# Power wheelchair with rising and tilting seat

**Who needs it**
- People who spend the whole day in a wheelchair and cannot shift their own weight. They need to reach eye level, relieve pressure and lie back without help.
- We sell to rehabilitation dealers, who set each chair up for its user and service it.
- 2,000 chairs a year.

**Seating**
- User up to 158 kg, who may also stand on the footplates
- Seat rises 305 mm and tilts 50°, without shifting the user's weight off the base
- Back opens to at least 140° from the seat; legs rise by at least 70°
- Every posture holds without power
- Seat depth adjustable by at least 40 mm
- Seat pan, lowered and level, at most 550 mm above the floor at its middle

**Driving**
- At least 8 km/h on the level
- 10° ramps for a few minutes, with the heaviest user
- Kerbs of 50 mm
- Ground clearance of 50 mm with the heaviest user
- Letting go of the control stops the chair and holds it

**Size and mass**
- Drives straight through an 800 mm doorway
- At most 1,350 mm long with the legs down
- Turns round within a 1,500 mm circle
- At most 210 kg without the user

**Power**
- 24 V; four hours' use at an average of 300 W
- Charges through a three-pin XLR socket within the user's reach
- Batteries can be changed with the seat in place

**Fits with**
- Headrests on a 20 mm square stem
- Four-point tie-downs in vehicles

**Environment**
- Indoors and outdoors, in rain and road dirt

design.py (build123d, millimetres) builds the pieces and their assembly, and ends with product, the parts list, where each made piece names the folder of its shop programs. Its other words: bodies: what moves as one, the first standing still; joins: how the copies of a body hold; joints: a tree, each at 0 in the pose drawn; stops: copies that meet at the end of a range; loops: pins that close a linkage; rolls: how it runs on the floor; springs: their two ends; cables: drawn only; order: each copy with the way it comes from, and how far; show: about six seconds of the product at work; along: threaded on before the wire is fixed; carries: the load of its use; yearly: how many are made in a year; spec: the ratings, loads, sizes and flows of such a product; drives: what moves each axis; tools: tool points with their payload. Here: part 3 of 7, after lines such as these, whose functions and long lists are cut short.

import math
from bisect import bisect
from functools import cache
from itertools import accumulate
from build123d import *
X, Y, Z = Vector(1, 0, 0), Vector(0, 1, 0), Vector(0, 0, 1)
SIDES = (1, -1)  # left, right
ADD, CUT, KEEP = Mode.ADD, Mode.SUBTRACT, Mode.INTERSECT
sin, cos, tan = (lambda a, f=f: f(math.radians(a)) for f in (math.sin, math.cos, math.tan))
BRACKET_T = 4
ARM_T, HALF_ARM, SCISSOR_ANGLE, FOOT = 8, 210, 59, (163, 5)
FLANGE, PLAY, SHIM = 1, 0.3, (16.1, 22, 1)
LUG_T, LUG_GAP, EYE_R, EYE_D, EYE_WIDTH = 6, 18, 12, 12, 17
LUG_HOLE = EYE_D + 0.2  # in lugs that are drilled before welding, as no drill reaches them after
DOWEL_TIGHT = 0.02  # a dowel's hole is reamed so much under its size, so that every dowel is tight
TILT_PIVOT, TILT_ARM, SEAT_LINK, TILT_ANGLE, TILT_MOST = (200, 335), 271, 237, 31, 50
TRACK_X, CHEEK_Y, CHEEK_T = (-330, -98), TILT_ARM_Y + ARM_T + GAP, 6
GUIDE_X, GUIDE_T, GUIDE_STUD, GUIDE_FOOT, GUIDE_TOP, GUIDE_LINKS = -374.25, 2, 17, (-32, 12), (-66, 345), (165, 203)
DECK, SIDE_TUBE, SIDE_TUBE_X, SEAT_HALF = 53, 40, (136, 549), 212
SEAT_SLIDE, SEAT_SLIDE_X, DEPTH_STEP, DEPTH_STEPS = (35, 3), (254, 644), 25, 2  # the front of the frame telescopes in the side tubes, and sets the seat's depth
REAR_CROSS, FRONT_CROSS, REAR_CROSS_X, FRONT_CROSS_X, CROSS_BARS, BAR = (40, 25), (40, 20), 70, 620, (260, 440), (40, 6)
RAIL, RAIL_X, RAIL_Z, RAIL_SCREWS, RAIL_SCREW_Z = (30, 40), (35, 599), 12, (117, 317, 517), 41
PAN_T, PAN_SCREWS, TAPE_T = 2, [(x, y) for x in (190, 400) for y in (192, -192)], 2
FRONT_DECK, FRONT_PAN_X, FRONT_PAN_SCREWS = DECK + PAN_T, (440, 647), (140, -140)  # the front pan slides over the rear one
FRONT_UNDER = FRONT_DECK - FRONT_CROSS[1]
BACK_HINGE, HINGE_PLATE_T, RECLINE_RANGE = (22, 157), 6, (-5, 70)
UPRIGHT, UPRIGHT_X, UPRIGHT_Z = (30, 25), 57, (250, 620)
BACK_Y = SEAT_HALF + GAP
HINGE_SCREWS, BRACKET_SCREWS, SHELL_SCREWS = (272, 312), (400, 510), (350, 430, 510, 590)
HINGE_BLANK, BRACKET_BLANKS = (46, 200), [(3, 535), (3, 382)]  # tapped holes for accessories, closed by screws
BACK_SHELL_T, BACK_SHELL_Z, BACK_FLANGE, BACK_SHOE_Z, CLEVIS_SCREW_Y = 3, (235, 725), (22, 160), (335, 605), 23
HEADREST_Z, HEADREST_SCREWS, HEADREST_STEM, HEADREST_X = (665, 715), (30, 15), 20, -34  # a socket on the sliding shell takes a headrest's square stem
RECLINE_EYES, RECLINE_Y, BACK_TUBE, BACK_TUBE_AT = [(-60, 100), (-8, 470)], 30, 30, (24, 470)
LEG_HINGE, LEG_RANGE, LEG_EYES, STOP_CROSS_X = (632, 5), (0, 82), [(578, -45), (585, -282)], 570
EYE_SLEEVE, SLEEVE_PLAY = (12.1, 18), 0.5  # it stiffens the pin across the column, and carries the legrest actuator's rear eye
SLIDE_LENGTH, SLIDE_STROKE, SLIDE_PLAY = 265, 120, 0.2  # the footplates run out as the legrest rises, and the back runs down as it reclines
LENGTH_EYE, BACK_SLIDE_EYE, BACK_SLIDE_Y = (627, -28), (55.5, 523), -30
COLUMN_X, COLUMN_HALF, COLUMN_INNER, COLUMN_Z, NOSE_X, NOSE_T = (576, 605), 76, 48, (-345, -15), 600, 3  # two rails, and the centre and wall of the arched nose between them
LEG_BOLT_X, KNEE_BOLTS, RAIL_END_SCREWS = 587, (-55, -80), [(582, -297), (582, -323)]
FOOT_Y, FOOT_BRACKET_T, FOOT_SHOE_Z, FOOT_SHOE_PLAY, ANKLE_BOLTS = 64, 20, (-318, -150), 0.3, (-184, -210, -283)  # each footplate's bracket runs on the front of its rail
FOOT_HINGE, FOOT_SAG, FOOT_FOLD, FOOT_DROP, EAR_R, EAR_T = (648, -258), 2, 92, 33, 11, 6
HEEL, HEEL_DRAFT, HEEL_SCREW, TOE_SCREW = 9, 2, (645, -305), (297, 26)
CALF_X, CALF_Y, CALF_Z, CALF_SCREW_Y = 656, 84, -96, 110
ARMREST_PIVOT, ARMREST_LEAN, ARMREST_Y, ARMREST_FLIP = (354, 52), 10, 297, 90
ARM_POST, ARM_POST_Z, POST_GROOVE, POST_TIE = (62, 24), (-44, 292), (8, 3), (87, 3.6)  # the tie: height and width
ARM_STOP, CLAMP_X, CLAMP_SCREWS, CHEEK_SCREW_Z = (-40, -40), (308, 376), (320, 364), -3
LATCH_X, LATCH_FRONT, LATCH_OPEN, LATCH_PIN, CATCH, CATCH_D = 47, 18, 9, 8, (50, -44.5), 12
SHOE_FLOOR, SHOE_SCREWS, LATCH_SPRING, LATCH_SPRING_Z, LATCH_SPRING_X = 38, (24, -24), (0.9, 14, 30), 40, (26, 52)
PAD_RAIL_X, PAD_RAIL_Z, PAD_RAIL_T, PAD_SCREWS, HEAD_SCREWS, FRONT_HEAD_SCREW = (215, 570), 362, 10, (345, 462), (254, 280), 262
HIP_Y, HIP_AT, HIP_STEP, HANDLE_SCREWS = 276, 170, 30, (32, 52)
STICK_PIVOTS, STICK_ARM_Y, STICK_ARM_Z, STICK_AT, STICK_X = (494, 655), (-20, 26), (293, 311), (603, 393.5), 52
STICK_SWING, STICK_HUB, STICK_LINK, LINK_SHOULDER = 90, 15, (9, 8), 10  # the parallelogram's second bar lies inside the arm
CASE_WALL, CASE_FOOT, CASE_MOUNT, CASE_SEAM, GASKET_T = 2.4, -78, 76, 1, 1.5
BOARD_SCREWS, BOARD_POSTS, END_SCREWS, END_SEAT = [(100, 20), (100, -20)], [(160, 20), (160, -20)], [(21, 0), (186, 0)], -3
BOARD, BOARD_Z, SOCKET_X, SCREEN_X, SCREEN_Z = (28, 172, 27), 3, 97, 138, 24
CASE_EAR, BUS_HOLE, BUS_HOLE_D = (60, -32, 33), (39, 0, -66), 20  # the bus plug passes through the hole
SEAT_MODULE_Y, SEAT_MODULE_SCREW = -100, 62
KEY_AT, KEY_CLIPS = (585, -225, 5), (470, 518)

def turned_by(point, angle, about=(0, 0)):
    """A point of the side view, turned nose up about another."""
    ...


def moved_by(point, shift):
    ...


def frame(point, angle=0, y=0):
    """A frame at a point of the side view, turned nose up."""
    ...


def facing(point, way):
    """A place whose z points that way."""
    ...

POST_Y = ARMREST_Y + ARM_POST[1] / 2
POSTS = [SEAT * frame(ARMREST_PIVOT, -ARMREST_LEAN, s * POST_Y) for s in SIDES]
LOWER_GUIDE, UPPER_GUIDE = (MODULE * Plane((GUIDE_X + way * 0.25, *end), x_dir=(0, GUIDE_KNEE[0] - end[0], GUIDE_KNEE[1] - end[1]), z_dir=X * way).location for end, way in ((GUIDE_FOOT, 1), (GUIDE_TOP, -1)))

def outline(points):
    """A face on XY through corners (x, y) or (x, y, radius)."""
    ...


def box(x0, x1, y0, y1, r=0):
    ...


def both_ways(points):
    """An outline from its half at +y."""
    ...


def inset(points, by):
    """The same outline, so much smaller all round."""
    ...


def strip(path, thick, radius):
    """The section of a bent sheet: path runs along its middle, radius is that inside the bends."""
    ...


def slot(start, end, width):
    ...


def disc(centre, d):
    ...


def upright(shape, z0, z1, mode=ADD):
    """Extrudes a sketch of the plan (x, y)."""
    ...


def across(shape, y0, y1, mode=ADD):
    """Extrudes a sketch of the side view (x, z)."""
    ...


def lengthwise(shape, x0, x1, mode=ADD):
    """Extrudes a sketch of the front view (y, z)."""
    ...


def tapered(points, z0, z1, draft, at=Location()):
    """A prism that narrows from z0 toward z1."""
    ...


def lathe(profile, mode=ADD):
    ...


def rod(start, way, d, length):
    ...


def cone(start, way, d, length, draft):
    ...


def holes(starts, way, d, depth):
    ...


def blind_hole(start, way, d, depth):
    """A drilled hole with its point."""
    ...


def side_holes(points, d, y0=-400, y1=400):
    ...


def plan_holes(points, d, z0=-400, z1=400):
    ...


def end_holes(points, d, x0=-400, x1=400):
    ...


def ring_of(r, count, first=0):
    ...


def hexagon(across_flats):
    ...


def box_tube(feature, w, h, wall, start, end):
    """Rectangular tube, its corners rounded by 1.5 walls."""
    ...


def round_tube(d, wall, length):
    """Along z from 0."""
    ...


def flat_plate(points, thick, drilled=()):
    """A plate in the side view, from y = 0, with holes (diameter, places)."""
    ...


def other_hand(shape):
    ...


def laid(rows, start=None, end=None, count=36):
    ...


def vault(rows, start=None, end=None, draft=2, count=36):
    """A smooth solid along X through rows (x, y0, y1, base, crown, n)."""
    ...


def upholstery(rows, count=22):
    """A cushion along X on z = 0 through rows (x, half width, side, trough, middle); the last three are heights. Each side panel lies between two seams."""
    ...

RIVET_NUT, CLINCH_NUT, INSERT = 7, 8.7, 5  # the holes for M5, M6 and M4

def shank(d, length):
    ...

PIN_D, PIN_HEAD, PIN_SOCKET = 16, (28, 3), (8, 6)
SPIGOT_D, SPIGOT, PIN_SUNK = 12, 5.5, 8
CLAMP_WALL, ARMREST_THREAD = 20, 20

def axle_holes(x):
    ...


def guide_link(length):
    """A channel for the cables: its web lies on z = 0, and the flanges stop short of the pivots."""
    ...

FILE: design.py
def make_upper_guide_link():
    return guide_link(GUIDE_LINKS[1])


GUIDE_COVER = 58
GUIDE_COVERS = [guide * Pos(x, 0, 0) for guide, length in zip((LOWER_GUIDE, UPPER_GUIDE), GUIDE_LINKS) for x in (23, length - 23 - GUIDE_COVER)]


def make_guide_cover():
    """It lies on the link's flanges, and its barbs catch behind their bends."""
    leg = [(15.4, 20.4, 1.5), (0.3, 20.4), (0.3, 19.2), (1.2, 18.3), (3.4, 19.05), (14, 19.05)]
    with BuildPart() as part:
        lengthwise([(y, z, *r) for z, y, *r in both_ways(leg)], 0, GUIDE_COVER)
    return part.part


def make_guide_stud():
    top = GUIDE_STUD + GUIDE_T + 0.3
    with BuildPart() as part:
        lathe([(3, 0), (6.5, 0), (7, 0.5), (7, GUIDE_STUD - 0.1), (4.5, GUIDE_STUD - 0.1), (4.5, top), (3, top)])
    return part.part

# Seat frame


def make_cheek():
    tube, bar = DECK - REAR_CROSS[1], DECK - BAR[1]
    tops = [p for x in CROSS_BARS[::-1] for p in ((x + 34, tube, 6), (x + 20, bar), (x - 20, bar), (x - 34, tube, 6))]
    return flat_plate([(-17, -17, 15), (CROSS_BARS[1] + 36, -36, 20), *tops, (REAR_CROSS_X - 22, tube), (-17, 15, 15)], CHEEK_T, [*axle_holes(0), (SPIGOT_D, [(SEAT_LINK, 0)])])


KEY_WAY = 12  # the rail's screws go in through holes in the inner walls


def side_tube(side):
    screws = [(x, RAIL_SCREW_Z - DECK + SIDE_TUBE / 2) for x in RAIL_SCREWS[1:]]
    with BuildPart() as part:
        box_tube(lengthwise, SIDE_TUBE, SIDE_TUBE, 2, *SIDE_TUBE_X)
        holes([(x, 0, z) for x, z in screws], Y * side, 6.6, SIDE_TUBE)
        holes([(x, 0, z) for x, z in screws], -Y * side, KEY_WAY, SIDE_TUBE)
        plan_holes([(x, 0) for x, _ in PAN_SCREWS[::2]], 3.8, 0, 30)
    return part.part


def make_left_side_tube():
    return side_tube(1)


def make_right_side_tube():
    return side_tube(-1)


SLIDE_Y, SLIDE_FLOOR = SEAT_HALF - 2 - SEAT_SLIDE[0] / 2, DECK - SIDE_TUBE + 2


def seat_slide(side):
    """A channel that lies on the tube's floor; the rail's screws clamp its outer wall to the tube's."""
    size, t = SEAT_SLIDE
    half, places = (size - t) / 2, [(x - k * DEPTH_STEP, RAIL_SCREW_Z - SLIDE_FLOOR) for x in RAIL_SCREWS[1:] for k in range(DEPTH_STEPS + 1)]
    with BuildPart() as part:
        lengthwise(strip([(half, size), (half, t / 2), (-half, t / 2), (-half, size)], t, t), *SEAT_SLIDE_X)
        holes([(x, 0, z) for x, z in places], Y * side, 6.6, size)
        holes([(x, 0, z) for x, z in places], -Y * side, KEY_WAY, size)
    return part.part


def make_left_seat_slide():
    return seat_slide(1)


def make_right_seat_slide():
    return seat_slide(-1)


def cross_tube(section, half, screws, d):
    with BuildPart() as part:
        box_tube(across, *section, 3, -half, half)
        plan_holes([(0, y) for y in screws], d, 0, 20)
    return part.part


def make_rear_cross_tube():
    return cross_tube(REAR_CROSS, SEAT_HALF - HINGE_PLATE_T, [SEAT_MODULE_Y + s * SEAT_MODULE_SCREW for s in SIDES], RIVET_NUT)


def make_front_cross_tube():
    return cross_tube(FRONT_CROSS, SLIDE_Y - SEAT_SLIDE[0] / 2, FRONT_PAN_SCREWS, 5)


def make_cross_bar():
    with BuildPart() as part:
        across(box(-BAR[0] / 2, BAR[0] / 2, -BAR[1] / 2, BAR[1] / 2), SIDE_TUBE - SEAT_HALF, SEAT_HALF - SIDE_TUBE)
    return part.part


def make_hinge_plate():
    front = SIDE_TUBE_X[0]
    points = [(front, DECK + 2), (front, -12, 10), (80, -24, 60), (10, 15, 80), (-32, 62, 60), (-48, 105, 10), (-30, 118, 10), (-28, 138, 10), (4, 142, 5), (4, 176, 17), (40, 176, 17), (38, 100, 30), (52, DECK + 4, 30)]
    return flat_plate(points, HINGE_PLATE_T, [(SPIGOT_D, [BACK_HINGE]), (6.6, [(RAIL_SCREWS[0], RAIL_SCREW_Z)])])


def make_recline_lug():
    """Its jaws take the rear cross tube."""
    (x, z), back, front, under = RECLINE_EYES[0], REAR_CROSS_X - REAR_CROSS[0] / 2, REAR_CROSS_X + REAR_CROSS[0] / 2 - 4, DECK - REAR_CROSS[1]
    with BuildPart() as part:
        across([(back - 4, under - 10, 16), (front, under - 8, 3), (front, DECK + 12, 6), (x - 9, z + 18, 12), (x - 18, z - 8, 12)], 0, LUG_T)
        across(box(back, front + 10, under - 0.15, DECK + 0.15, 4.5), 0, LUG_T, CUT)
        side_holes([(x, z)], EYE_D)
    return part.part


def make_knee_lug():
    (x, z), under = LEG_HINGE, FRONT_UNDER
    return flat_plate([(FRONT_CROSS_X - 18, under), (x - 16, z - 15, 13), (x + 16, z - 15, 13), (FRONT_CROSS_X + 18, under)], LUG_T, [(SPIGOT_D, [LEG_HINGE])])


def make_leg_actuator_lug():
    """It is welded under both front cross tubes."""
    (x, z), under = LEG_EYES[0], FRONT_UNDER
    return flat_plate([(STOP_CROSS_X - 16, under), (x - 14, z - 13, 12), (x + 12, z - 13, 12), (FRONT_CROSS_X + 16, under)], LUG_T, [(EYE_D, [(x, z)])])


# Slots for M6 sliding nuts in the outer and the lower face
RAIL_SECTION = [(0, 0, 1), (10, 0), (10, 2.5), (7.5, 2.5), (7.5, 7.5), (18.5, 7.5), (18.5, 2.5), (16, 2.5), (16, 0), (30, 0, 4), (30, 16), (27.5, 16), (27.5, 12.5), (21, 12.5), (21, 27.5), (27.5, 27.5), (27.5, 24), (30, 24), (30, 40, 4), (0, 40, 1)]
RAIL_VOID = box(10, 18, 11, 36.5, 1.5)
RAIL_MIDDLE, RAIL_LENGTH = sum(RAIL_X) / 2, RAIL_X[1] - RAIL_X[0]


def make_seat_rail():
    with BuildPart() as part:
        lengthwise(RAIL_SECTION, -RAIL_LENGTH / 2, RAIL_LENGTH / 2)
        lengthwise(RAIL_VOID, -RAIL_LENGTH / 2, RAIL_LENGTH / 2, CUT)
        side_holes([(x - RAIL_MIDDLE, RAIL_SCREW_Z - RAIL_Z) for x in RAIL_SCREWS], 6, 0, 10)
    return part.part


def make_rail_cap():
    """Its two soft ribs are 0.7 wider than the rail's outer slot and its hollow."""
    with BuildPart() as part:
        upright(box(0.4, RAIL[0], -RAIL[1] / 2, RAIL[1] / 2, 4), 0, 3)
        add(tapered(box(22.6, 25.8, -7.85, 7.85, 0.6), 0, -9, 1))
        add(tapered(box(9.65, 18.35, -1.6, 1.6, 0.6), 0, -9, 1))
    return part.part


def make_slot_nut():
    with BuildPart() as part:
        upright(box(-10, 10, -7, 7), -6, 0)
        plan_holes([(0, 0)], 6)
    return part.part


def make_hex_key():
    """5 mm, for the seat's adjustments; its corner is the origin."""
    with BuildPart() as part:
        with BuildLine() as path:
            FilletPolyline((-160, 0), (0, 0), (0, 33), radius=7)
        sweep(Plane.YZ.offset(-160) * outline(hexagon(5)), path=path.wire())
    return part.part


def make_key_clip():
    under = RAIL_Z - KEY_AT[2]
    with BuildPart() as part:
        lengthwise(box(-8, 8, under - 1.2, under), -4, 4)
        for s in SIDES:
            lengthwise([(s * y, z) for y, z in ((2.6, under), (3.9, under), (3.9, -2.4), (2.9, -2.4), (2.4, -0.9), (2.88, 0), (2.6, 0.5))], -4, 4)
    return part.part


def make_seat_pan():
    with BuildPart() as part:
        upright(box(SIDE_TUBE_X[0] + 4, SIDE_TUBE_X[1] - 4, -SEAT_HALF, SEAT_HALF, 4), DECK, FRONT_DECK)
        for x0, x1 in ((170, 230), (292, 340), (360, 408), (475, 525)):
            upright(box(x0, x1, -75, 75, 10), 40, 60, CUT)
        plan_holes(PAN_SCREWS, 5.5)
    return part.part


FRONT_PAN_HOLES = [(x, y) for x in (FRONT_CROSS_X, STOP_CROSS_X) for y in FRONT_PAN_SCREWS]


def make_front_pan():
    """Its lip closes the front of the frame: deep over the slides, shallow over the knee."""
    (back, front), top, low = FRONT_PAN_X, FRONT_DECK + PAN_T / 2, SLIDE_FLOOR + 8
    notch = [(178, low - 1), (174, low + 9, 2), (150, low + 9, 2), (146, low - 1)]
    with BuildPart() as part:
        across(strip([(back, top), (front, top), (front, low)], PAN_T, 2.5), -SEAT_HALF, SEAT_HALF)
        lengthwise(both_ways([(112, low - 1), (104, low + 15, 3)]), front - PAN_T, front + PAN_T, CUT)
        for s in SIDES:
            lengthwise([(s * y, *rest) for y, *rest in notch], front - PAN_T, front + PAN_T, CUT)
        upright(box(475, 545, -75, 75, 10), 40, 60, CUT)
        plan_holes(FRONT_PAN_HOLES, 5.5)
    return part.part


def make_tape():
    with BuildPart() as part:
        upright(box(-140, 140, -25, 25), 0, TAPE_T)
    return part.part


SEAT_CUSHION = [(152, 226, 14, 12, 12), (158, 234, 48, 36, 36), (180, 238, 78, 56, 56), (240, 238, 104, 68, 66), (390, 238, 120, 82, 86), (510, 238, 122, 94, 104), (590, 238, 118, 96, 108), (625, 238, 108, 91, 101), (646, 237, 76, 66, 73), (654, 235, 36, 33, 35), (656, 233, 14, 13, 13)]
CUSHION_HEM = (604, 14)  # from this x on, its cover hangs down over the pan's edge, at last so far


def make_seat_cushion():  # moulded foam and its sewn cover are one piece
    (start, hang), (front, half, *_) = CUSHION_HEM, SEAT_CUSHION[-1]
    skirt = both_ways([(start, half + 3), (front - 12, half + 3, 10), (front - 0.5, half - 2, 4)])
    with BuildPart() as part:
        add(upholstery(SEAT_CUSHION, 32))
        add(tapered(skirt, 0, -hang, 2) & Pos(0, -100, 0) * Solid.extrude(Plane.XZ.offset(200) * outline([(start, 0), (front - 24, -hang, 40), (front, -hang), (front, 0)]), Y * 600))
        add(tapered(box(start - 1, FRONT_PAN_X[1] + 2, -SEAT_HALF - 1.5, SEAT_HALF + 1.5, 2), -hang, 0, 2), mode=CUT)
        add([cone((*p, 0), Z, 16, 4, 15) for p in PAN_SCREWS + FRONT_PAN_HOLES], mode=CUT)  # over the screws' heads
    return part.part


# Back


def make_back_hinge_arm():
    x, z = BACK_HINGE
    return flat_plate([(x - 19, z - 20, 17), (x + 20, z - 20, 17), (64, 185, 40), (72, 235), (72, 326, 8), (42, 326, 8), (42, 250, 60), (x - 17, 185, 40)], ARM_T, [(18, [BACK_HINGE]), (6.6, [(UPRIGHT_X, z) for z in HINGE_SCREWS]), (6, [HINGE_BLANK])])


BACK_SLOT = [(UPRIGHT[0] / 2, 4.2), (12, 4.2), (12, 8), (6, 8)]  # half the T-slot in which the back slides
UPRIGHT_SECTION = both_ways([(-UPRIGHT[0] / 2, UPRIGHT[1] / 2, 6), (UPRIGHT[0] / 2, UPRIGHT[1] / 2, 3), *BACK_SLOT])
UPRIGHT_VOID = box(-10, 3.5, -3.5, 3.5, 0.5)


def make_back_upright():
    with BuildPart() as part:
        upright(UPRIGHT_SECTION, *UPRIGHT_Z)
        upright(UPRIGHT_VOID, *UPRIGHT_Z, CUT)
        side_holes([(0, z) for z in HINGE_SCREWS + BRACKET_SCREWS], 6)
    return part.part


def make_upright_cap():
    """Its soft rib is 0.7 longer than the upright's hollow."""
    with BuildPart() as part:
        upright(both_ways([(-UPRIGHT[0] / 2, UPRIGHT[1] / 2, 6), (UPRIGHT[0] / 2, UPRIGHT[1] / 2, 3)]), 0, 3)
        add(tapered(box(UPRIGHT_VOID[0][0] - 0.35, UPRIGHT_VOID[1][0] + 0.35, -1.6, 1.6, 0.6), 0, -9, 1))
    return part.part


def make_back_bracket():
    points = [(70, 368, 6), (70, 540, 6), (20, 545, 8), (-10, 548, 10), (-10, 522, 10), (8, 515, 8), (8, 402, 8), (-10, 395, 10), (-10, 370, 10)]
    return flat_plate(points, BRACKET_T, [(6.6, [(UPRIGHT_X, z) for z in BRACKET_SCREWS]), (6, BRACKET_BLANKS)])


def make_back_tube():
    with BuildPart() as part:
        box_tube(across, BACK_TUBE, BACK_TUBE, 3, -BACK_Y, BACK_Y)
    return part.part


def make_back_lug():
    (x, z), tube = RECLINE_EYES[1], BACK_TUBE_AT[0] - BACK_TUBE / 2
    return flat_plate([(tube, z - 11), (tube, z + 11), (x - 13, z + 13, 12), (x - 13, z - 13, 12)], LUG_T, [(EYE_D, [(x, z)])])


SHELL_X, UPRIGHT_Y = UPRIGHT_X + UPRIGHT[0] / 2 + 2, BACK_Y - UPRIGHT[1] / 2
CLEVIS_Z = BACK_SLIDE_EYE[1] - SLIDE_LENGTH
CLEVIS_SCREWS = [(BACK_SLIDE_Y + s * CLEVIS_SCREW_Y, CLEVIS_Z) for s in SIDES]
HEADREST_MIDDLE = sum(HEADREST_Z) / 2
SOCKET_SCREWS = [(a * HEADREST_SCREWS[0], HEADREST_MIDDLE + b * HEADREST_SCREWS[1]) for a in SIDES for b in SIDES]


def make_back_shell():
    """Its top and bottom edges are flanged toward the rear."""
    (low, high), (deep, half), t = BACK_SHELL_Z, BACK_FLANGE, BACK_SHELL_T
    with BuildPart() as part:
        lengthwise([(-BACK_Y, low + 9, 20), (BACK_Y, low + 9, 20), (BACK_Y, high - 9, 45), (-BACK_Y, high - 9, 45)], 0, t)
        across(strip([(t - deep, low + t / 2), (t / 2, low + t / 2), (t / 2, high - t / 2), (t - deep, high - t / 2)], t, t), -half, half)
        end_holes([(s * UPRIGHT_Y, z) for s in SIDES for z in SHELL_SCREWS], 4.6)
        end_holes(CLEVIS_SCREWS + SOCKET_SCREWS, 6.6)
    return part.part


def back_shoe_section():
    (face, mouth), (lip, _), (_, wide), (floor, _) = BACK_SLOT
    play = SLIDE_PLAY
    return both_ways([(SHELL_X - UPRIGHT_X, 10), (face + play, 10), (face + play, mouth - play), (lip - play, mouth - play), (lip - play, wide - play), (floor + play, wide - play)])


def make_back_shoe():
    with BuildPart() as part:
        upright(back_shoe_section(), *BACK_SHOE_Z)
        end_holes([(0, z) for z in SHELL_SCREWS], 3.2)
    return part.part


def make_slide_lug():
    (x, z), top = BACK_SLIDE_EYE, BACK_TUBE_AT[1] + BACK_TUBE / 2
    return flat_plate([(BACK_TUBE_AT[0] - 12, top), (BACK_TUBE_AT[0] + 12, top), (x - 14, z - 17, 4), (x + 12.5, z - 12, 12), (x + 12.5, z + 13, 12), (x - 17, z + 13, 14)], LUG_T, [(LUG_HOLE, [(x, z)])])


CLEVIS_SECTION = both_ways([(0, 30, 1), (-5, 30, 1), (-5, LUG_GAP / 2 + LUG_T, 1), (-31, LUG_GAP / 2 + LUG_T, 1), (-31, LUG_GAP / 2, 1), (-5, LUG_GAP / 2, 1)])


def make_slide_clevis():
    with BuildPart() as part:
        upright(CLEVIS_SECTION, -15, 15)
        side_holes([(BACK_SLIDE_EYE[0] - SHELL_X, 0)], EYE_D)
        end_holes([(s * CLEVIS_SCREW_Y, 0) for s in SIDES], 6)
    return part.part


STEM_ROOM = HEADREST_STEM / 2 + 0.3
SOCKET_BACK = HEADREST_X - STEM_ROOM - 8
SOCKET_SECTION = both_ways([(0, HEADREST_SCREWS[0] + 9, 1), (-5, HEADREST_SCREWS[0] + 9, 1), (-5, STEM_ROOM + 5, 4), (SOCKET_BACK, STEM_ROOM + 5, 4)])
SOCKET_VOIDS = [box(HEADREST_X - STEM_ROOM, HEADREST_X + STEM_ROOM, -STEM_ROOM, STEM_ROOM, 0.5), box(HEADREST_X + STEM_ROOM + 5, -5, -STEM_ROOM, STEM_ROOM, 2)]


def make_headrest_socket():
    """Its face x = 0 lies on the shell. The stem passes behind the shell's flange, and a hand screw clamps it."""
    with BuildPart() as part:
        upright(SOCKET_SECTION, *HEADREST_Z)
        for void in SOCKET_VOIDS:
            upright(void, *HEADREST_Z, CUT)
        end_holes(SOCKET_SCREWS, 6)
        end_holes([(0, HEADREST_MIDDLE)], 8, SOCKET_BACK, HEADREST_X)
    return part.part


def make_hand_screw():
    with BuildPart() as part:
        lathe([(0, 10), (7, 10), (7, 0), *shank(8, 15)])
        upright(disc((0, 0), 32), 10, 20)
        plan_holes(ring_of(19, 7), 10, 10, 20)
    return part.part


def make_back_cushion():  # moulded foam and its sewn cover are one piece
    """x runs up the back."""
    with BuildPart() as part:
        add(upholstery([(208, 226, 24, 20, 20), (214, 234, 70, 52, 52), (238, 238, 112, 68, 68), (315, 242, 178, 78, 76), (400, 244, 210, 78, 74), (495, 243, 192, 72, 68), (580, 240, 124, 62, 56), (655, 236, 88, 54, 46), (712, 228, 84, 50, 42), (740, 216, 58, 38, 33), (750, 200, 16, 14, 14)], 30))
    return part.part


# Legrest


SHOE_SLOT = [(COLUMN_X[1], 5), (602, 5), (602, 8), (594, 8)]  # half the T-slot in each rail's front: x, and y from its middle
NOSE_R = 45
NOSE_FLAT = COLUMN_INNER + NOSE_T - NOSE_R
SHOE_TOP, ANKLE_SEAT = COLUMN_X[1] + 1, 618  # the bracket's back, and where its screws' heads lie
FOOT_EYE = (LENGTH_EYE[0], LENGTH_EYE[1] - SLIDE_LENGTH)
CARRIAGE_BAR, CARRIAGE_Z = (6, 30), FOOT_EYE[1] - 10  # it ties both brackets inside the nose; its lower edge
BAR_SLIT = (8, SHOE_TOP + CARRIAGE_BAR[0] / 2 + 0.5, CARRIAGE_Z + CARRIAGE_BAR[1] + 3)  # its way through the nose: width, x, top


def column_section():
    (back, front), half, inner, outer = COLUMN_X, COLUMN_HALF, COLUMN_INNER, COLUMN_INNER + NOSE_T
    t_slot = [(x, FOOT_Y - y) for x, y in SHOE_SLOT] + [(x, FOOT_Y + y) for x, y in SHOE_SLOT[::-1]]
    groove = [(597.5, half), (597, half - 1), (594.5, half - 1), (594, half)]
    return both_ways([(NOSE_X + outer, outer, NOSE_R), (front, outer), *t_slot, (front, half, 1.5), *groove, (back, half, 2), (back, inner, 2), (NOSE_X, inner), (NOSE_X + inner, inner, NOSE_R - NOSE_T)])


NOSE_HOLES = [(Vector(NOSE_X + NOSE_FLAT + NOSE_R * cos(30), s * (NOSE_FLAT + NOSE_R * sin(30)), z), Vector(-cos(30), -s * sin(30), 0)) for s in SIDES for z in (-110, -230)]  # place and way


def make_leg_column():
    wide, x, top = BAR_SLIT
    with BuildPart() as part:
        upright(column_section(), *COLUMN_Z)
        across(slot((x, top), (x, COLUMN_Z[0] - wide), wide), -COLUMN_HALF, COLUMN_HALF, CUT)
        side_holes([(LEG_BOLT_X, z) for z in KNEE_BOLTS], 8)
        side_holes(RAIL_END_SCREWS, 5)
        side_holes([LEG_EYES[1], LENGTH_EYE], EYE_D - DOWEL_TIGHT)
        add([rod(at - way * 2, way, 7, 8) for at, way in NOSE_HOLES], mode=CUT)
    return part.part


def foot_shoe_section():
    (_, mouth), (lip, _), (_, wide), (floor, _) = SHOE_SLOT
    play = FOOT_SHOE_PLAY
    return both_ways([(SHOE_TOP, mouth - play), (lip - play, mouth - play), (lip - play, wide - play), (floor + play, wide - play)])


def make_foot_shoe():
    with BuildPart() as part:
        upright(foot_shoe_section(), *FOOT_SHOE_Z)
        end_holes([(0, z) for z in ANKLE_BOLTS], 6, COLUMN_X[0], SHOE_TOP)
    return part.part


def make_carriage_bar():
    (thick, high), half = CARRIAGE_BAR, FOOT_Y + FOOT_BRACKET_T / 2
    with BuildPart() as part:
        across(box(SHOE_TOP, SHOE_TOP + thick, CARRIAGE_Z, CARRIAGE_Z + high), -half, half)
        end_holes([(s * FOOT_Y, ANKLE_BOLTS[2]) for s in SIDES], 7, SHOE_TOP, ANKLE_SEAT)
    return part.part


def make_carriage_lug():
    (x, z), back = FOOT_EYE, SHOE_TOP + CARRIAGE_BAR[0]
    return flat_plate([(back, CARRIAGE_Z), (x + 11, z - 11, 10), (x + 11, z + 11, 10), (back, CARRIAGE_Z + CARRIAGE_BAR[1] - 3)], LUG_T, [(EYE_D - DOWEL_TIGHT, [FOOT_EYE])])


PIN_SPACER = (16, 1.9, 22)


def make_pin_spacer():
    """It centres the length actuator's eye in the nose."""
    return round_tube(*PIN_SPACER)


def make_eye_sleeve():
    bore, r, length = EYE_SLEEVE[0] / 2, EYE_SLEEVE[1] / 2 - 0.02, 2 * (COLUMN_INNER - SLEEVE_PLAY)
    with BuildPart() as part:
        lathe([(bore, 0), (r - 0.5, 0), (r, 0.5), (r, length - 0.5), (r - 0.5, length), (bore, length)])
    return part.part


def make_eye_spacer():
    return round_tube(22, 1.5, COLUMN_INNER - LUG_GAP / 2 - 2 * SLEEVE_PLAY)


def make_knee_plate():
    x, z = LEG_HINGE
    stop = FRONT_UNDER  # lowered, the legrest lies against the seat's second cross tube, and not on its actuator
    return flat_plate([(550, stop, 4), (586, stop, 4), (596, z + 17, 6), (x + 17, z + 17, 16), (x + 17, z - 19, 16), (608, -40, 10), (604, -95, 6), (575, -95, 6), (572, -48, 8), (550, -20, 8)], ARM_T, [(18, [LEG_HINGE]), (9, [(LEG_BOLT_X, z) for z in KNEE_BOLTS])])


def make_foot_bracket():
    """A wedge, ribbed at its nose. The footplate's heel lies against its front, and the carriage bar in the notch of its back."""
    (low, top), (x, z) = FOOT_SHOE_Z, FOOT_HINGE
    brow, slope, bar = (SHOE_TOP + 10, top), -66, (SHOE_TOP + CARRIAGE_BAR[0], CARRIAGE_Z - 0.5, CARRIAGE_Z + CARRIAGE_BAR[1] + 0.5)
    edge = lambda run, deep=0: moved_by(brow, turned_by((run, -deep), slope))
    ribs = [p for run in (77, 84, 91) for p in (edge(run - 2), edge(run, 1.5), edge(run + 2))]
    heel = lambda under: moved_by(FOOT_HINGE, turned_by((HEEL + under * tan(HEEL_DRAFT), -FOOT_DROP - under), -FOOT_SAG))
    front = [(*edge(104), 12), (x + EAR_R, z - EAR_R, 12), heel(-12), (heel(z - FOOT_DROP - HEEL_SCREW[1])[0], HEEL_SCREW[1]), (632, HEEL_SCREW[1], 3), (626, low, 3)]
    with BuildPart() as part:
        across([(SHOE_TOP, top), (*brow, 4), *ribs, *front, (SHOE_TOP, low), (SHOE_TOP, bar[1]), bar[:2], bar[::2], (SHOE_TOP, bar[2])], -FOOT_BRACKET_T / 2, FOOT_BRACKET_T / 2)
        side_holes([FOOT_HINGE], FOOT_PIN_D)
        end_holes([(0, z) for z in ANKLE_BOLTS], 6.6, SHOE_TOP, ANKLE_SEAT)
        end_holes([(0, z) for z in ANKLE_BOLTS], 11, ANKLE_SEAT, 700)
        holes([(HEEL_SCREW[0], 0, HEEL_SCREW[1])], Z, 6, 22)
    return part.part


HINGE_WASHER, FRICTION_WASHER, HINGE_SHOULDER = (8.4, 16, 1.6), (8.2, 16, 4), 10
FOOT_PIN_D, FOOT_PIN_LENGTH = 8, HINGE_SHOULDER + FOOT_BRACKET_T  # the screw's shoulder runs right through a reamed seat in the bracket, and a nut keeps it there
EAR_Y = FOOT_Y + FOOT_BRACKET_T / 2 + HINGE_WASHER[2]
FOOTPLATE = [(HEEL, 50, 20), (48, 8, 40), (314, 8, 18), (308, 92, 70), (226, 156, 110), (84, 156, 70), (15, 114, 10), (HEEL, 88)]
FOOT_DECK, FOOT_RIM, HEEL_RIB, SIDE_WALL = 4, 9, 15, (4, 42)  # the rim is deeper along the heel and the inner edge; the side wall's thickness and height
FOOT_SLOTS = [97 + 30 * k for k in range(7)]
EAR_RIBS, EAR_RIB_T = ([(HEEL + 3, 71), (52, 71), (72, 12)], [(HEEL + 3, 86), (52, 86), (66, 138)]), 8  # one each side of the ear, as deep as the rim that they run into
EAR_FOOT = [(24, 14, 25), (48, 0)]  # the ear sweeps down onto the tread between both ribs: x, height


def slab(points):
    """It trims a wall or rib to this side view."""
    return Solid.extrude(Plane.XZ.offset(100) * outline(points), Y * 300)


@cache
def footplate_casting():
    """The hinge is the y axis. The side wall is the plate's beam: it wraps round the heel into the ear."""
    top, ear, (thick, high) = -FOOT_DROP, (EAR_Y - 0.4, EAR_Y - 0.4 + EAR_T), SIDE_WALL
    rim, deep = top - FOOT_RIM, top - HEEL_RIB
    under = slab([(0, top), (0, deep), (240, deep, 200), (300, rim), (320, rim), (320, top)]) & Solid.extrude(Plane.YZ * outline([(0, top), (0, deep - 1), (84, deep - 1), (112, rim), (170, rim), (170, top)]), X * 320)
    with BuildPart() as part:
        add(tapered(FOOTPLATE, top, deep - 1, HEEL_DRAFT) & under)
        add(tapered(inset(FOOTPLATE, 5), deep - 1, top - FOOT_DECK, 3), mode=CUT)
        add(tapered(strip([(HEEL + 2.6, 80), (17.3, 112.5), (84.8, 153.6), (192, 153.6)], thick + 0.6, 12), top - 1, top + high + 4, 1) & slab([(0, top - 1), (0, top + high - 6), (85, top + high + 3, 160), (155, top + high - 12, 160), (190, top - 1)]))
        lug = slab([(-EAR_R, top), (1 - EAR_R, EAR_R, EAR_R - 1), (HEEL + 4, EAR_R, 8), *((x, top + z, *r) for x, z, *r in EAR_FOOT), (EAR_FOOT[-1][0] - 1, top - 3), (HEEL + 2, top - 3), (HEEL + 1, rim - 2), (HEEL - 8, rim - 2, 6)])
        add(lug & Solid.extrude(Plane.YZ.offset(-30) * outline([(ear[0], top), (ear[0] + 0.5, deep), (ear[1] - 0.5, deep), (ear[1], top), (ear[1] - 0.75, EAR_R + 2), (ear[0] + 0.75, EAR_R + 2)]), X * 200))
        add([tapered(strip(path, EAR_RIB_T, 20), top - 1, deep - 1, 2) & under for path in EAR_RIBS])
        add(cone((*TOE_SCREW, top - 3), -Z, 12, FOOT_RIM - 3, 3))
        first, *middle, last = FOOT_SLOTS
        paths = [[(first, 25), (first - 2, 44), (first - 12, 70)], *([(x, 25), (x - 1, 50), (x - 26, 98), (x - 31, 134)] for x in middle), [(last, 25), (last - 1, 50), (last - 26, 98), (last - 29, 116)]]
        add([tapered([(*p[:2], p[2] or 5) for p in strip(path, 12, 30)], top + 7, top - FOOT_DECK, 4) for path in paths], mode=CUT)
    return part.part


def make_left_footplate():
    with BuildPart() as part:
        add(footplate_casting())
        side_holes([(0, 0)], 8.1, 70, EAR_Y + EAR_T)
        plan_holes([TOE_SCREW], 6)
    return part.part


def make_right_footplate():
    return other_hand(make_left_footplate())


CALF_SCREWS = [(z - CALF_Z, s * (CALF_Y - CALF_SCREW_Y)) for z in KNEE_BOLTS for s in SIDES]  # each pad takes the outer two
CALF_BRACKET_T, CALF_BRACKET_Y, CALF_BRACKET_Z = 4, COLUMN_HALF + ARM_T, sum(KNEE_BOLTS) / 2


def make_calf_bracket():
    """Its slots set the pad's depth. It serves on the right upside down."""
    t, rows = CALF_BRACKET_T, [z - CALF_BRACKET_Z for z in KNEE_BOLTS]
    with BuildPart() as part:
        upright(strip([(COLUMN_X[0], CALF_BRACKET_Y + t / 2), (CALF_X - t / 2, CALF_BRACKET_Y + t / 2), (CALF_X - t / 2, CALF_SCREW_Y + 14)], t, t), -25, 25)
        for z, x0, x1 in [*((z, LEG_BOLT_X, LEG_BOLT_X + 16) for z in rows), (0, LEG_BOLT_X + 20, LEG_BOLT_X + 40)]:
            across(slot((x0, z), (x1, z), 8.5), 0, CALF_SCREW_Y, CUT)
        end_holes([(CALF_SCREW_Y, z) for z in rows], 6, 0, CALF_X)
    return part.part


def make_calf_plate():
    with BuildPart() as part:
        upright(inset(CALF_PAD, 12), 0, 3)
        plan_holes(CALF_SCREWS, 6.6)
    return part.part


CALF_PAD, CALF_HOLLOW, CALF_THIN = [(84, -71, 6), (84, 71, 6), (-78, 55, 40), (-78, -55, 40)], 170, 11
CALF_THICK = FOOT_HINGE[0] + FOOT_DROP - CALF_X - 3  # folded up, the footplate lies on the pad's edges


def make_calf_pad():
    """x runs up the leg; the front is hollowed for the calf, and has a seam inside its border."""
    hollow = lambda deeper: rod((-120, 0, CALF_THIN + CALF_HOLLOW), X, 2 * (CALF_HOLLOW + deeper), 240)
    with BuildPart() as part:
        add(tapered(CALF_PAD, 0, CALF_THICK, 4))
        add(hollow(0), mode=CUT)
        fillet([e for e in edges() if e.bounding_box().min.Z > CALF_THIN - 1], 3)
        seam = [(*p[:2], max(p[2], 4)) for p in inset(CALF_PAD, 9)]
        add((tapered(seam, 30, 8, 1) - tapered(inset(seam, 2.8), 30, 8, -1)) & hollow(1.2), mode=CUT)
        add([cone((*p, 0), Z, 12, 4, 4) for p in CALF_SCREWS], mode=CUT)
    return part.part


# Armrests

CLAMP_Y, TONGUE, CLAMP_FACE = SEAT_HALF + RAIL[0], 11.5, ARMREST_Y - FLANGE
CLAMP_BACK, CLAMP_MIDDLE = CLAMP_FACE - CLAMP_WALL, sum(CLAMP_X) / 2
CLAMP_INNER, CLAMP_FOOT = 227, -18
CLAMP_SECTION = [(CLAMP_INNER, 11.7, 1), (CLAMP_Y, 11.7), (CLAMP_Y, 44, 1), (CLAMP_Y + TONGUE, 44, 4), (CLAMP_Y + TONGUE, 11.7, 3), (CLAMP_BACK, 11.7, 1), (CLAMP_BACK, CLAMP_FOOT, 1), (CLAMP_INNER, CLAMP_FOOT, 6)]
ARM_STOP_AT, CATCH_AT = (moved_by(turned_by(p, -ARMREST_LEAN), ARMREST_PIVOT) for p in (ARM_STOP, CATCH))
POST_FRONT, POST_HALF = ARM_POST[0] / 2, ARM_POST[1] / 2
GROOVE_FLOOR = POST_FRONT - POST_GROOVE[1]
POST_SECTION = box(-POST_FRONT, POST_FRONT, -POST_HALF, POST_HALF, 6)
POST_PROFILE = both_ways([(-POST_FRONT, POST_HALF, 6), (POST_FRONT, POST_HALF, 6), (POST_FRONT, POST_GROOVE[0] / 2), (GROOVE_FLOOR, POST_GROOVE[0] / 2)])
POST_HOLLOW = (18, 6)
POST_VOID = box(-POST_HOLLOW[0], POST_HOLLOW[0], -POST_HOLLOW[1], POST_HOLLOW[1], 0.3)
POST_TONGUE = [(POST_FRONT, POST_GROOVE[0] / 2 - 0.15), (GROOVE_FLOOR + 0.2, POST_GROOVE[0] / 2 - 0.15)]  # half of what keys a fitting in the groove


def make_arm_clamp():
    """A block under the seat rail, with a tongue on its outer face. Its middle is x = 0, so that it serves on either side."""
    rows, half = [x - CLAMP_MIDDLE for x in CLAMP_SCREWS], CLAMP_X[1] - CLAMP_MIDDLE
    with BuildPart() as part:
        lengthwise(CLAMP_SECTION, -half, half)
        side_holes([(x, RAIL_Z + RAIL[1] / 2) for x in rows], 6.6)
        side_holes([(x, CHEEK_SCREW_Z) for x in rows], 8.5)
    return part.part


def make_arm_cheek():
    """It stands behind the post, and carries its pivot, its stop and its catch."""
    (x, z), (stop_x, stop_z), (catch_x, catch_z) = ARMREST_PIVOT, ARM_STOP_AT, CATCH_AT
    points = [(CLAMP_X[0], CLAMP_FOOT, 4), (CLAMP_X[1], CLAMP_FOOT, 20), (catch_x + 12, catch_z - 10, 10), (catch_x + 12, catch_z + 8, 10), (x + 16, z + 17, 15), (x - 14, z + 17, 15), (stop_x - 15, stop_z + 4, 11), (CLAMP_X[0], stop_z - 24, 10)]
    return flat_plate(points, CLAMP_WALL, [(PIN_D, [ARMREST_PIVOT]), (12, [ARM_STOP_AT]), (CATCH_D - DOWEL_TIGHT, [CATCH_AT]), (8, [(x, CHEEK_SCREW_Z) for x in CLAMP_SCREWS])])


SPRING_POCKET, POCKET_CONE = 6.5, 0.15  # the spring's end sits so far into the drill's cone

def make_arm_post():
    with BuildPart() as part:
        upright(POST_PROFILE, *ARM_POST_Z)
        upright(POST_VOID, *ARM_POST_Z, CUT)
        side_holes([(0, z) for z in HEAD_SCREWS], 6)
        end_holes([(0, z) for z in (HIP_AT - HIP_STEP, HIP_AT, HIP_AT + HIP_STEP, FRONT_HEAD_SCREW)], 6, 0, POST_FRONT)
        side_holes([(0, 0)], 18)
        end_holes([(0, z) for z in SHOE_SCREWS], 5, 0, POST_FRONT)
        blind_hole((GROOVE_FLOOR, 0, LATCH_SPRING_Z), -X, SPRING_POCKET, GROOVE_FLOOR - LATCH_SPRING_X[0] - POCKET_CONE)
    return part.part


def make_cable_tie():
    """It holds a lead in the post's groove."""
    band = both_ways([(-POST_FRONT, POST_HALF, 6), (POST_FRONT, POST_HALF, 6), (POST_FRONT, 5), (POST_FRONT + 2.6, 2, 2)])
    with BuildPart() as part:
        upright(inset(band, -1), 0, POST_TIE[1])
        upright(box(POST_FRONT + 3, POST_FRONT + 8, -3, 3, 1), -1, POST_TIE[1] + 1)
        upright(band, 0, POST_TIE[1], CUT)
    return part.part


def make_post_foot():
    """Its soft skirt is up to 0.35 larger all round than the post's hollow."""
    skirt = box(-POST_HOLLOW[0] - 0.35, POST_HOLLOW[0] + 0.35, -POST_HOLLOW[1] - 0.35, POST_HOLLOW[1] + 0.35, 1.5)
    with BuildPart() as part:
        upright(POST_SECTION, 0, 3)
        add(tapered(skirt, 0, -8, 1))
        add(tapered(inset(skirt, 2), -8, 0, 1), mode=CUT)
    return part.part


SHOE_SECTION = both_ways([(SHOE_FLOOR, ARM_T / 2 + 0.4), (60, ARM_T / 2 + 0.4), (60, POST_HALF, 1), (POST_FRONT, POST_HALF, 1), *POST_TONGUE])


def make_latch_shoe():
    with BuildPart() as part:
        upright(SHOE_SECTION, -31, 31)
        side_holes([(LATCH_X, 0)], LATCH_PIN - DOWEL_TIGHT)
        end_holes([(0, z) for z in SHOE_SCREWS], 5.5)
    return part.part


LATCH_REAR, LATCH_HOLE = 1.5, LATCH_PIN + 0.1


def make_latch():
    """Its pivot is the y axis. The catch pin lies ahead of the pivot, so that the load draws the hook in; its ramp rides over the pin as the armrest comes down."""
    heel, lip, throat = SHOE_FLOOR - LATCH_X, CATCH[1] - CATCH_D / 2 - 0.2, CATCH[0] - LATCH_X + CATCH_D / 2 + 0.3
    back = [(heel, -17), (heel, -11), (heel + 0.6, 2), turned_by((heel, 14), -LATCH_OPEN), (LATCH_REAR, 19)]
    hook = [(10, -65, 3), (0, lip - 0.8), (0, lip), (throat, lip, 2), (throat, -36, 4), (-2, -20, 4)]
    with BuildPart() as part:
        across([*back, (LATCH_REAR, 60, 8), (LATCH_FRONT, 70, 3), (LATCH_FRONT, -58, 6), *hook], -ARM_T / 2, ARM_T / 2)
        side_holes([(0, 0)], LATCH_HOLE)
        end_holes([(0, z) for z in HANDLE_SCREWS], 3.3)
        blind_hole((LATCH_REAR, 0, LATCH_SPRING_Z), X, SPRING_POCKET, LATCH_SPRING_X[1] - LATCH_X - LATCH_REAR - POCKET_CONE)
    return part.part


def make_latch_spring():
    return round_tube(6, LATCH_SPRING[0], LATCH_SPRING_X[1] - LATCH_SPRING_X[0])


PAD_ON_POST = frame(ARMREST_PIVOT, -ARMREST_LEAN).inverse() * Pos(0, 0, PAD_RAIL_Z)
HEAD_FLANGE, HEAD_WALL, HEAD_MOUTH = 3.6, 4, 240


def head_wall(z):
    """How far the head's drafted wall stands out from the post."""
    return HEAD_WALL + 0.08 - (330 - z) * tan(0.8)


@cache
def post_head_moulding():
    below = PAD_ON_POST * Solid.make_box(400, 100, 200, Plane((250, -50, -200)))
    flange = PAD_ON_POST * Solid.make_box(400, 100, HEAD_FLANGE, Plane((250, -50, -HEAD_FLANGE)))
    with BuildPart() as part:
        add(tapered(inset(POST_SECTION, -HEAD_WALL), 330, HEAD_MOUTH, 0.8) & below)
        add(tapered(box(-78, 64, -18, 18, 8), 335, 285, 0.8) & flange)
        for s in SIDES:
            for tip, foot, rise in ((-72, 264, 290), (60, 298, 318)):
                root = math.copysign(30, tip)
                add(tapered(box(root, tip, s * 11 - 1.4, s * 11 + 1.4), 330, 262, 0.6) & Solid.extrude(Plane.XZ.offset(-30) * outline([(root, foot), (root, 330), (tip + root / 30, 330), (tip + root / 30, rise)]), -Y * 60) & below)
        add(tapered(inset(POST_SECTION, -0.65), HEAD_MOUTH, ARM_POST_Z[1], 0.55), mode=CUT)
        add(tapered(inset(POST_SECTION, -0.1), ARM_POST_Z[1], 330, 0.55) & (Pos(0, 0, -HEAD_FLANGE) * below), mode=CUT)
    return part.part


def make_post_head():
    with BuildPart() as part:
        add(post_head_moulding())
        side_holes([(0, z) for z in HEAD_SCREWS], 6.6)
        end_holes([(0, FRONT_HEAD_SCREW)], 6.6, 0, 50)
        add([PAD_ON_POST * rod((x, 0, -HEAD_FLANGE), Z, 6.6, HEAD_FLANGE) for x in PAD_SCREWS], mode=CUT)
    return part.part


PAD_RAIL_SECTION = [(y, z, r) for z, y, r in both_ways([(PAD_RAIL_T, 19, 1), (0, 19, 1), (0, 15, 0), (4, 15, 0), (4, 10, 0), (0, 10, 0)])]


def make_pad_rail():
    with BuildPart() as part:
        lengthwise(PAD_RAIL_SECTION, *PAD_RAIL_X)
        plan_holes([(x, 0) for x in PAD_SCREWS], 6)
        plan_holes([(STICK_PIVOTS[0], 0)], 10)
        plan_holes([(x, 0) for x in (250, 285, 525, 550)], 7)
    return part.part


def make_arm_pad():
    with BuildPart() as part:
        add(vault([(200, -33, 33, 4, 32, 5), (300, -35, 35, 4, 36, 5), (500, -36, 36, 4, 36, 5), (588, -34, 34, 4, 34, 5)], start=(12, "z"), end=(14, "z"), count=60))
        upright(box(PAD_RAIL_X[0] - 1, PAD_RAIL_X[1] + 1, -19.5, 19.5), 0, PAD_RAIL_T, CUT)
    return part.part


HIP_FRAME = [post * Pos(0, 0, HIP_AT) for post in POSTS]
HIP_SCREWS = [(45, 11), (45, -11)]
HIP_CLAMP = [*POST_TONGUE[::-1], (POST_FRONT, 6), (55, 6, 3), (55, HIP_Y - POST_Y + 3, 2), (8, HIP_Y - POST_Y + 3, 2), (8, -12.2, 2), (POST_FRONT, -12.2), *((x, -y) for x, y in POST_TONGUE)]


def make_hip_clamp():
    with BuildPart() as part:
        upright(HIP_CLAMP, -20, 20)
        end_holes([(0, 0)], 6.6)
        side_holes(HIP_SCREWS, 6.6)
    return part.part


HIP_PAD = [(*turned_by((x, z), ARMREST_LEAN), r) for x, z, r in [(-138, 92, 25), (-20, 98, 200), (140, 58, 30), (150, -25, 30), (128, -68, 30), (-135, -66, 25)]]


def make_hip_plate():
    return flat_plate(inset(HIP_PAD, 2), 3, [(CLINCH_NUT, HIP_SCREWS), (13, [(-70, 18)])])


def hip_pad(side):
    """Its outer face lies on y = 0."""
    with BuildPart() as part:
        add(tapered(HIP_PAD, 0, 16 * side, 2, Plane.XZ.location))
        fillet(faces().sort_by(Axis.Y)[0 if side > 0 else -1].edges(), 7)
        add([cone((x, 0, z), -Y * side, 13, 7, 4) for x, z in HIP_SCREWS], mode=CUT)
    return part.part


def make_left_hip_pad():
    return hip_pad(1)


def make_right_hip_pad():
    return hip_pad(-1)


def make_release_handle():
    """It lies on the latch's front edge: x is along the post, z points forward."""
    rows = [(-50, -10, 10, 0, 13, 2.6), (-15, -12, 12, 0, 20, 2.6), (25, -12, 12, 0, 20, 2.6), (74, -10, 10, 0, 15, 2.6)]
    room = [(x - math.copysign(3, x) * (k in (0, 3)), y0 + 2.4, y1 - 2.4, -1, top - 2.6, n) for k, (x, y0, y1, _, top, n) in enumerate(rows)]
    skin = vault(rows, start=(14, "dome"), end=(30, "dome"), count=24)
    with BuildPart() as part:
        add(skin)
        add(vault(room, start=(12, "dome"), end=(27, "dome"), count=24), mode=CUT)
        add([cone((x, 0, 0), Z, 6.4, 30, -0.6) & Pos(0, 0, -1.5) * skin for x in HANDLE_SCREWS])
        add([cone((x, 0, 0), Z, 2.5, 30, 0.5) & Pos(0, 0, -3) * skin for x in HANDLE_SCREWS], mode=CUT)
    return part.part


def make_reflector():
    with BuildPart() as part:
        upright([(52, -28, 3), (59, -28, 3), (59, 16, 12), (34, 16, 8), (34, 6, 3), (52, 6, 4)], 0, 2.5)
    return part.part


# Joystick


(STICK_ARM_BOTTOM, STICK_ARM_TOP), STICK_ARM_WALL, SWING_WASHER = STICK_ARM_Z, 2.5, (10.2, 20, 1.5)
STICK_ARM_FLOOR = 4  # it carries both hubs
STICK_ARM_RIM, MOUNT_Z = STICK_ARM_TOP - 2.5, STICK_ARM_TOP + SWING_WASHER[2]
LINK_Y = (STICK_HUB + STICK_LINK[0]) / 2  # the link lies against the front hub in the driving position, and against the rear one swung out
LINK_LEAD, LINK_Z = LINK_Y * tan(STICK_SWING / 2), MOUNT_Z - LINK_SHOULDER + 0.2
STICK_ARM = box(STICK_PIVOTS[0] - 27, STICK_PIVOTS[1] + 27, *STICK_ARM_Y, 15)
STICK_ARM[3:3] = [(604, STICK_ARM_Y[1], 10), (590, STICK_ARM_Y[1] + 17, 8), (522, STICK_ARM_Y[1], 40)]  # it widens toward the seat


@cache
def joystick_arm_casting():
    """A tray with a hub at each end, and a band round its rim."""
    band, floor, wall = STICK_ARM_RIM - 5, STICK_ARM_BOTTOM + STICK_ARM_FLOOR, STICK_ARM_WALL
    body = tapered(inset(STICK_ARM, 0.6), band, STICK_ARM_BOTTOM, 2)
    with BuildPart() as part:
        add(body.fillet(3, body.faces().sort_by(Axis.Z)[0].edges()))
        add(tapered(STICK_ARM, STICK_ARM_RIM, band, 1.5))
        add(tapered(inset(STICK_ARM, wall), STICK_ARM_RIM, floor, 2.5), mode=CUT)
        add([cone((x, 0, floor - 1), Z, STICK_HUB + 2 * (LINK_Z - floor + 1) * tan(2.5), STICK_ARM_TOP - floor + 1, 2.5) for x in STICK_PIVOTS])
        add([cone((x, 0, STICK_ARM_TOP), -Z, 9.4, STICK_ARM_TOP - floor, 2.5) for x in STICK_PIVOTS], mode=CUT)
    return part.part


def make_joystick_arm():
    with BuildPart() as part:
        add(joystick_arm_casting())
        plan_holes([(x, 0) for x in STICK_PIVOTS], 10.2)
    return part.part


def make_joystick_link():
    wide, thick = STICK_LINK
    with BuildPart() as part:
        upright(box(*STICK_PIVOTS, -wide / 2, wide / 2), 0, thick)
        add([rod((x, 0, 0), Z, 11, thick) for x in STICK_PIVOTS])
        plan_holes([(x, 0) for x in STICK_PIVOTS], 6.1)
    return part.part


def mount_section():
    """Its two tongues lie in the pad rail's grooves."""
    top, foot = PAD_RAIL_Z, MOUNT_Z + 10
    head = [(8, top - 7, 5), (19, top - 4, 2), (19, top), (14.8, top), (14.8, top + 3.5), (10.2, top + 3.5), (10.2, top)]
    return [(-10, MOUNT_Z, 1), (LINK_Y + 6, MOUNT_Z, 1), (LINK_Y + 6, foot, 2), (8, foot + 4, 5), *head, *((-y, *rest) for y, *rest in head[::-1]), (-8, foot)]


def make_joystick_mount():
    x = STICK_PIVOTS[0]
    with BuildPart() as part:
        lengthwise(mount_section(), x - 12, x + LINK_LEAD + 6)
        plan_holes([(x, 0)], 10.2)
        plan_holes([(x + LINK_LEAD, LINK_Y)], 5, MOUNT_Z, MOUNT_Z + 20)
    return part.part


FOOT_SCREWS, SOCKET_Z, SOCKET_LEAN, SOCKET_D = [(CASE_MOUNT, s * 9) for s in SIDES], -53, 62, 22
SOCKET = facing((SOCKET_X, 0, SOCKET_Z), (-sin(SOCKET_LEAN), 0, cos(SOCKET_LEAN)))  # on the scoop's rear wall, z into the case
CASE_SCREWS = [(p, BOARD_Z - 3) for p in BOARD_SCREWS] + [(p, END_SEAT) for p in END_SCREWS]  # each with the height of its seat


def make_joystick_bracket():
    """A cradle: an ear rises on each side of the case, and a tongue lies under its foot."""
    (x, z, half), floor, pivot = CASE_EAR, CASE_FOOT - 1.5, STICK_PIVOTS[1] - STICK_AT[0]
    back, front = pivot - 11, CASE_MOUNT - 4
    with BuildPart() as part:
        lengthwise(strip([(half + 1.5, z + 20), (half + 1.5, floor), (-half - 1.5, floor), (-half - 1.5, z + 20)], 3, 3), back, front)
        across([(back, floor - 5), (front, floor - 5), (front, floor + 12), (x + 7, z + 8, 6), (x - 7, z + 8, 6), (back, floor + 12)], -50, 50, KEEP)
        upright(box(back, CASE_MOUNT + 8, -18, 18, 6), CASE_FOOT - 3, CASE_FOOT)
        side_holes([(x, z)], 4.6)
        plan_holes([(pivot, 0)], 10.2)
        plan_holes([(pivot + LINK_LEAD, LINK_Y)], 5)
        plan_holes([*FOOT_SCREWS, (CASE_MOUNT, 0)], 4.6)  # the middle one clears the case's gate
    return part.part


# x, half width, top, bottom
CASE = [(12, 31, 19, -54), (56, 34, 22, -68), (88, 34, 24, -74), (112, 33.5, 26, -58), (140, 32.5, 28, -39), (201, 31.5, 27, -23)]


def case_loft(way, wall):
    """The rows and ends of the upper (1) or lower (-1) half; with wall, of the room inside it."""
    rows = [(x + wall * ((k == 0) - (k == len(CASE) - 1)), wall - half, half - wall, -way * bool(wall), (top if way > 0 else bottom) - way * wall * 1.1, 4 if way > 0 else 2.8) for k, (x, half, top, bottom) in enumerate(CASE)]
    return dict(rows=rows, start=(22 - wall, "dome"), end=(38 - wall, "dome"), count=26 if way > 0 else 34)


@cache
def case_body(way, wall):
    return vault(**case_loft(way, wall))


def case_rim(wall):
    """The outline of the lower half's rim."""
    sides = [Edge.make_spline([Vector(x, s * y) for x, _, y, *_ in laid(**case_loft(-1, wall))]) for s in SIDES]
    return Face(Wire([*sides, *(Edge.make_line(sides[0] @ t, sides[1] @ t) for t in (0, 1))]))


SCREEN_TAIL = box(SCREEN_X - 20, SCREEN_X - 14, -12, 12, 2)
BOARD_TOP = BOARD_Z + 1.6
